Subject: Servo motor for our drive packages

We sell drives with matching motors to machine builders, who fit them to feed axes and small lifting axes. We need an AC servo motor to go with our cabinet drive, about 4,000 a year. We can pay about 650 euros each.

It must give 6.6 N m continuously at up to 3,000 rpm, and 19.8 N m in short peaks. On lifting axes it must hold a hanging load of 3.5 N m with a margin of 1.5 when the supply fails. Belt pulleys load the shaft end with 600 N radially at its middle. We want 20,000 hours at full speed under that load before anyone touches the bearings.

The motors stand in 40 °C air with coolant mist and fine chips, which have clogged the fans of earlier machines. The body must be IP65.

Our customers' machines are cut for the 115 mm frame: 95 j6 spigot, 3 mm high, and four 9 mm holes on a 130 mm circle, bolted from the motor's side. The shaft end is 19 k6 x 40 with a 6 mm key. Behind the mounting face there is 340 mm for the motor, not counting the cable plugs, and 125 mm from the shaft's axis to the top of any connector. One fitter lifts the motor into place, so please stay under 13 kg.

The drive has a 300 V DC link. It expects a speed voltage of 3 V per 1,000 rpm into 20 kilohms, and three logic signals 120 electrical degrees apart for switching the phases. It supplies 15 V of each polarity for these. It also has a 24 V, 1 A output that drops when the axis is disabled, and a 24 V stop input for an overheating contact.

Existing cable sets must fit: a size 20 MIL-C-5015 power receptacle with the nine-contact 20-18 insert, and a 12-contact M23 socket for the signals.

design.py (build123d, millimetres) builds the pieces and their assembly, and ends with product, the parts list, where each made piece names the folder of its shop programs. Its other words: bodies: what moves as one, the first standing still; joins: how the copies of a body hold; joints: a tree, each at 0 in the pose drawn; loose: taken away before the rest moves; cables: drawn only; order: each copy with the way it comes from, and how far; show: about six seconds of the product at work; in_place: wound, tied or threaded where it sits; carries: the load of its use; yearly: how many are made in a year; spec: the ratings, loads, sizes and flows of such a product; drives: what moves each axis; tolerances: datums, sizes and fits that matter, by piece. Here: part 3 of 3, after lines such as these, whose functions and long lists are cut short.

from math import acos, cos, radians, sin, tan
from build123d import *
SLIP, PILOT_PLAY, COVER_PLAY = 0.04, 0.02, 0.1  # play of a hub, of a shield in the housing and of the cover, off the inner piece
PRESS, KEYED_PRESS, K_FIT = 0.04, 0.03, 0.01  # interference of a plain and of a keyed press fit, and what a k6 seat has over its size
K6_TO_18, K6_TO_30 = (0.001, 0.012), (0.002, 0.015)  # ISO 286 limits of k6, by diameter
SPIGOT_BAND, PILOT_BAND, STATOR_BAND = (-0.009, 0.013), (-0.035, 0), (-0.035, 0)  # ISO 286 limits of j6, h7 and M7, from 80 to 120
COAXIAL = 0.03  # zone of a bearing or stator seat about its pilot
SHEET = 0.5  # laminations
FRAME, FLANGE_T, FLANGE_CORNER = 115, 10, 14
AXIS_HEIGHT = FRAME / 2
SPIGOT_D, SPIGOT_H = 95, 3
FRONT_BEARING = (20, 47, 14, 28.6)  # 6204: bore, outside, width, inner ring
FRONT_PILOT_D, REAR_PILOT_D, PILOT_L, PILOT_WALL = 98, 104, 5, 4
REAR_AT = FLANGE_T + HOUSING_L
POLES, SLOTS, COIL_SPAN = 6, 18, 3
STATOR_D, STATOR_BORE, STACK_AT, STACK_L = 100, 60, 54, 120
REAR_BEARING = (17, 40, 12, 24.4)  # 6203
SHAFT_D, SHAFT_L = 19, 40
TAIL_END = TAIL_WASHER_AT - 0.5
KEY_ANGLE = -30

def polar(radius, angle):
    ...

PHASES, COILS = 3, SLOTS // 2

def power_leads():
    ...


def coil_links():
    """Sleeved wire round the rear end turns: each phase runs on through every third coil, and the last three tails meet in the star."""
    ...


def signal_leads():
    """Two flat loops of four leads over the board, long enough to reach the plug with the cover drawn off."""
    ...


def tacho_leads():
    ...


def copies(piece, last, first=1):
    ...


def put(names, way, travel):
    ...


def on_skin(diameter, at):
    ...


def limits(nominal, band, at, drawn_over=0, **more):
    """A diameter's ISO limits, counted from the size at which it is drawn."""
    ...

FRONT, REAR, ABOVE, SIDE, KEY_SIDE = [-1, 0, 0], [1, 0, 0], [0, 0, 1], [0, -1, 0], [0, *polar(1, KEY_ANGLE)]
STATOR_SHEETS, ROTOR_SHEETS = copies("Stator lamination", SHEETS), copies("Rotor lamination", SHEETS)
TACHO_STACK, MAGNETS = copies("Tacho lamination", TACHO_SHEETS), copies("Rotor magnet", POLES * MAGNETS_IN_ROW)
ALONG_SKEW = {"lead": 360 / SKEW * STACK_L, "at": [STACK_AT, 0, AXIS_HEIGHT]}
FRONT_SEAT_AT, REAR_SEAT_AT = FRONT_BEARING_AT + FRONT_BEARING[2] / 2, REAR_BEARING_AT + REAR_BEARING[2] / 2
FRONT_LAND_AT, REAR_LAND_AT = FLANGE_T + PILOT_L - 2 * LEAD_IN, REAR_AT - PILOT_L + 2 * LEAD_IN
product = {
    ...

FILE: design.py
    # Supplies, all from the drive in its cabinet, which also holds the fuses, the contactor and the stop circuit:
    #   300 V link, 9.5 A (28 A for a second): inverter - the power receptacle's 41 A contacts - black, brown, grey - coils 1, 2, 3;
    #     each phase runs on through every third coil, by the yellow links, to the star point
    #   earth: power receptacle - green - lug on bare metal of the housing; bare pilots carry it on to shields and cover, and the
    #     elbow's bare pads and mouth, screwed down metal on metal, to elbow and receptacle shell
    #   24 V, 0.6 A: brake output - power receptacle - red, blue - brake plug - brake coil
    #   24 V, 10 mA: stop input - power receptacle - two white, double insulated - thermal contact
    #   +15 V 120 mA, -15 V 1 mA: feedback socket - eight leads - signal plug - board, which returns three Hall signals and the speed
    #     voltage, 3 V at 1000 rpm; the tachogenerator's three phases and star point reach it through the tacho plug
    # The tachogenerator's coils are linked like the motor's, by their own fine wire inside the end turns, which isn't drawn
    "cables": power_leads() + coil_links() + signal_leads() + tacho_leads(),
    "order": [
        {"group": "stator", "steps": [
            {"put": [STATOR_SHEETS[0]]},
            *[put(sheet, REAR, 5) for sheet in STATOR_SHEETS[1:]],
            {**put(copies("Slot liner", SLOTS), REAR, 130), **ALONG_SKEW},
            *[{"put": [name], "in_place": "wound"} for name in copies("Stator coil", COILS)],
            {"put": copies("Slot wedge", SLOTS), "in_place": "threaded"},  # the inserter pushes them along the slots with the coils
            # Each paper is threaded under its end turn and folded up between it and the next
            *[{"put": [f"{end} phase paper-{k + 1}" for end in ("Front", "Rear")], "in_place": "threaded"} for k in range(COILS)],
            put("Thermal contact-1", REAR, 10),
            {"put": copies("Lacing", 2), "in_place": "tied"}]},
        {"group": "front end", "steps": [
            {"put": ["Front shield-1"]},
            put(["Front bearing outer ring-1", "Front bearing inner ring-1"], REAR, 20),
            put("Bearing retainer-1", REAR, 10),
            put(copies("Retainer screw", 4), REAR, 20),
            put("Front O-ring-1", REAR, 20)]},
        {"group": "rear end", "steps": [
            {"put": ["Rear shield-1"]},
            put(["Brake-1", "Brake disc-1"], FRONT, 40),
            put(copies("Brake screw", 3), FRONT, 45),
            put("Rear O-ring-1", FRONT, 15),
            put("Rear O-ring-2", REAR, 15)]},
        {"group": "rotor", "steps": [
            {"put": ["Shaft-1"]},
            put("Balancing plate-1", REAR, 225),
            *[put(sheet, REAR, TAIL_END - STACK_AT - k * SHEET + 2) for k, sheet in enumerate(ROTOR_SHEETS)],
            put("Balancing plate-2", REAR, 95),
            *[put(name, [0, *polar(1, KEY_ANGLE + (k + 0.5) * 360 / POLES)], 10) for k, name in enumerate(MAGNETS)],
            {"put": ["Band-1"], "in_place": "wound"},
            put("Band ring-1", FRONT, 100),
            put("Band ring-2", REAR, 95),
            put("Brake key-1", KEY_SIDE, 25),
            put("Brake hub-1", REAR, 70),
            put("Hub circlip-1", REAR, 55),
            # The brake is released through its socket, and its disc goes onto the hub in plain view; the bearing then centres the shield
            put("@rear end", REAR, 70),
            put(["Rear bearing outer ring-1", "Rear bearing inner ring-1"], REAR, 35)]},
        {"group": "carrier", "steps": [{"put": ["Tacho carrier-1"]}, put("Tacho dowel-1", [0, 1, 0], 10)]},
        {"group": "tacho stator", "steps": [
            {"put": [TACHO_STACK[0]]},
            *[put(sheet, REAR, 5) for sheet in TACHO_STACK[1:]],
            *[{"put": [name], "in_place": "wound"} for name in copies("Tacho coil", COILS)],
            put("@carrier", FRONT, 20)]},
        {"group": "tacho rotor", "steps": [{"put": ["Tacho hub-1"]}, put("Tacho magnet-1", REAR, 20)]},
        {"group": "board", "steps": [
            {"put": ["Feedback board-1"]},
            put(copies("Hall sensor", 3), FRONT, 10),
            put(["Signal header-1", "Tacho header-1"], REAR, 10)]},
        {"group": "cover", "steps": [
            {"put": ["Feedback cover-1"]},
            put("Socket gasket-1", REAR, 10),
            put("Feedback socket-1", REAR, 15),
            put(copies("Socket screw", 4), REAR, 30)]},
        {"put": ["Housing-1"]},
        put("@stator", REAR, 185),
        put(copies("Lock screw", 2), SIDE, 10),  # while the housing is still hot, so that their points clock the stack
        put("Bore liner-1", FRONT, 50),
        put("Edge guard-1", ABOVE, 10),
        put("@front end", FRONT, 30),
        put(copies("Shield screw", 4), FRONT, 35),
        put("@rotor", REAR, 260),  # held between its centre holes against the magnets' pull, until the shield's pilot is in
        put("Bearing circlip-1", FRONT, 60),
        put("Shaft seal-1", FRONT, 55),
        put(copies("Shield screw", 8, 5), REAR, 60),
        put("Wave washer-1", REAR, 25),
        put("Tacho key-1", KEY_SIDE, 10),
        put("@tacho stator", REAR, 25),
        put(copies("Timing clamp", 3), REAR, 20),
        put(copies("Clamp screw", 3), REAR, 25),
        put("@tacho rotor", REAR, 20),
        put("Tail washer-1", REAR, 10),
        put("Tail screw-1", REAR, 15),
        put(copies("Board spacer", 3), REAR, 10),
        put("@board", REAR, 20),
        put(copies("Board screw", 3), REAR, 20),
        put(["Signal plug-1", "Tacho plug-1"], [0, 1, 0], 7),
        put("@cover", REAR, 40),
        put(copies("Sealing washer", 4), REAR, 10),
        put(copies("Cover screw", 4), REAR, 45),
        put("Brake plug-1", ABOVE, 20),
        put("Earth lug-1", ABOVE, 10),
        put("Earth washer-1", ABOVE, 15),
        put("Earth screw-1", ABOVE, 20),
        put("Foot gasket-1", ABOVE, 15),
        put("Connector elbow-1", ABOVE, 20),
        put(copies("Foot screw", 4, 3), ABOVE, 60),
        # The two screws under the elbow's neck come in from the side; a straight ball-ended driver reaches them leaning out by 15 degrees
        *[{"put": [name], "path": [[0, 0, 10.5], [0, 15 * side, 0]]} for name, side in zip(copies("Foot screw", 2), (1, -1))],
        put("Receptacle gasket-1", REAR, 10),
        put("Power receptacle-1", REAR, 20),
        put(copies("Receptacle screw", 4), REAR, 30),
        put("Rating plate-1", SIDE, 10),
        put(copies("Drive rivet", 2), SIDE, 10),
        put("Drive key-1", KEY_SIDE, 10),
        put("Shaft cap-1", FRONT, 45),
        put("Connector cap-1", REAR, 25),
    ],
    "show": [
        {"move": {"shaft cap": 70, "connector cap": 45}, "seconds": 1},
        {"move": {"shaft": 180}, "seconds": 1},
        {"move": {"shaft": 90}, "seconds": 0.7},
        {"move": {"shaft": 1440}, "seconds": 3.3, "steady": True},
    ],
    # Shaft end and bearing seats k6, spigot j6, shields H7/h7 in the housing, bearing bores H7, stator seat M7
    "tolerances": {
        "Shaft": {"features": [limits(SHAFT_D, K6_TO_30, -SHAFT_L / 2, K_FIT),
                               limits(FRONT_BEARING[0], K6_TO_30, FRONT_SEAT_AT, K_FIT),
                               limits(REAR_BEARING[0], K6_TO_18, REAR_SEAT_AT, K_FIT)]},
        "Front shield": {"datums": [on_skin(FRAME - PILOT_WALL, FLANGE_T), on_skin(FRONT_PILOT_D - PILOT_PLAY, FRONT_LAND_AT)],
                         "features": [limits(SPIGOT_D, SPIGOT_BAND, -SPIGOT_H / 2),
                                      limits(FRONT_PILOT_D, PILOT_BAND, FRONT_LAND_AT, -PILOT_PLAY),
                                      {"at": on_skin(FRONT_BEARING[1], FRONT_SEAT_AT), "size": "H7", "position": COAXIAL}]},
        "Rear shield": {"datums": [on_skin(FRAME - PILOT_WALL, REAR_AT), on_skin(REAR_PILOT_D - PILOT_PLAY, REAR_LAND_AT)],
                        "features": [limits(REAR_PILOT_D, PILOT_BAND, REAR_LAND_AT, -PILOT_PLAY),
                                     {"at": on_skin(REAR_BEARING[1], REAR_SEAT_AT), "size": "H7", "position": COAXIAL}]},
        "Housing": {"datums": [on_skin(FRAME - PILOT_WALL, REAR_AT), on_skin(REAR_PILOT_D, REAR_LAND_AT)],
                    "features": [{"at": on_skin(REAR_PILOT_D, REAR_LAND_AT), "size": "H7"},
                                 {"at": on_skin(FRONT_PILOT_D, FRONT_LAND_AT), "size": "H7", "position": COAXIAL},
                                 limits(STATOR_D, STATOR_BAND, STACK_AT + STACK_L / 2, position=COAXIAL)]},
    },
    "carries": [{"on": ["Shaft-1"], "newtons": 600}],
    "spec": {"grams": 11000, "volts": 300, "ip": 65, "mates": [["Front shield-1", "PCD 130"]],
             "loads": [{"on": "Shaft-1", "newtons": 600, "way": [0, 0, -1], "at": [-SHAFT_L / 2, 0, AXIS_HEIGHT]},
                       {"joint": "shaft", "newton_metres": 19.8}]},
}
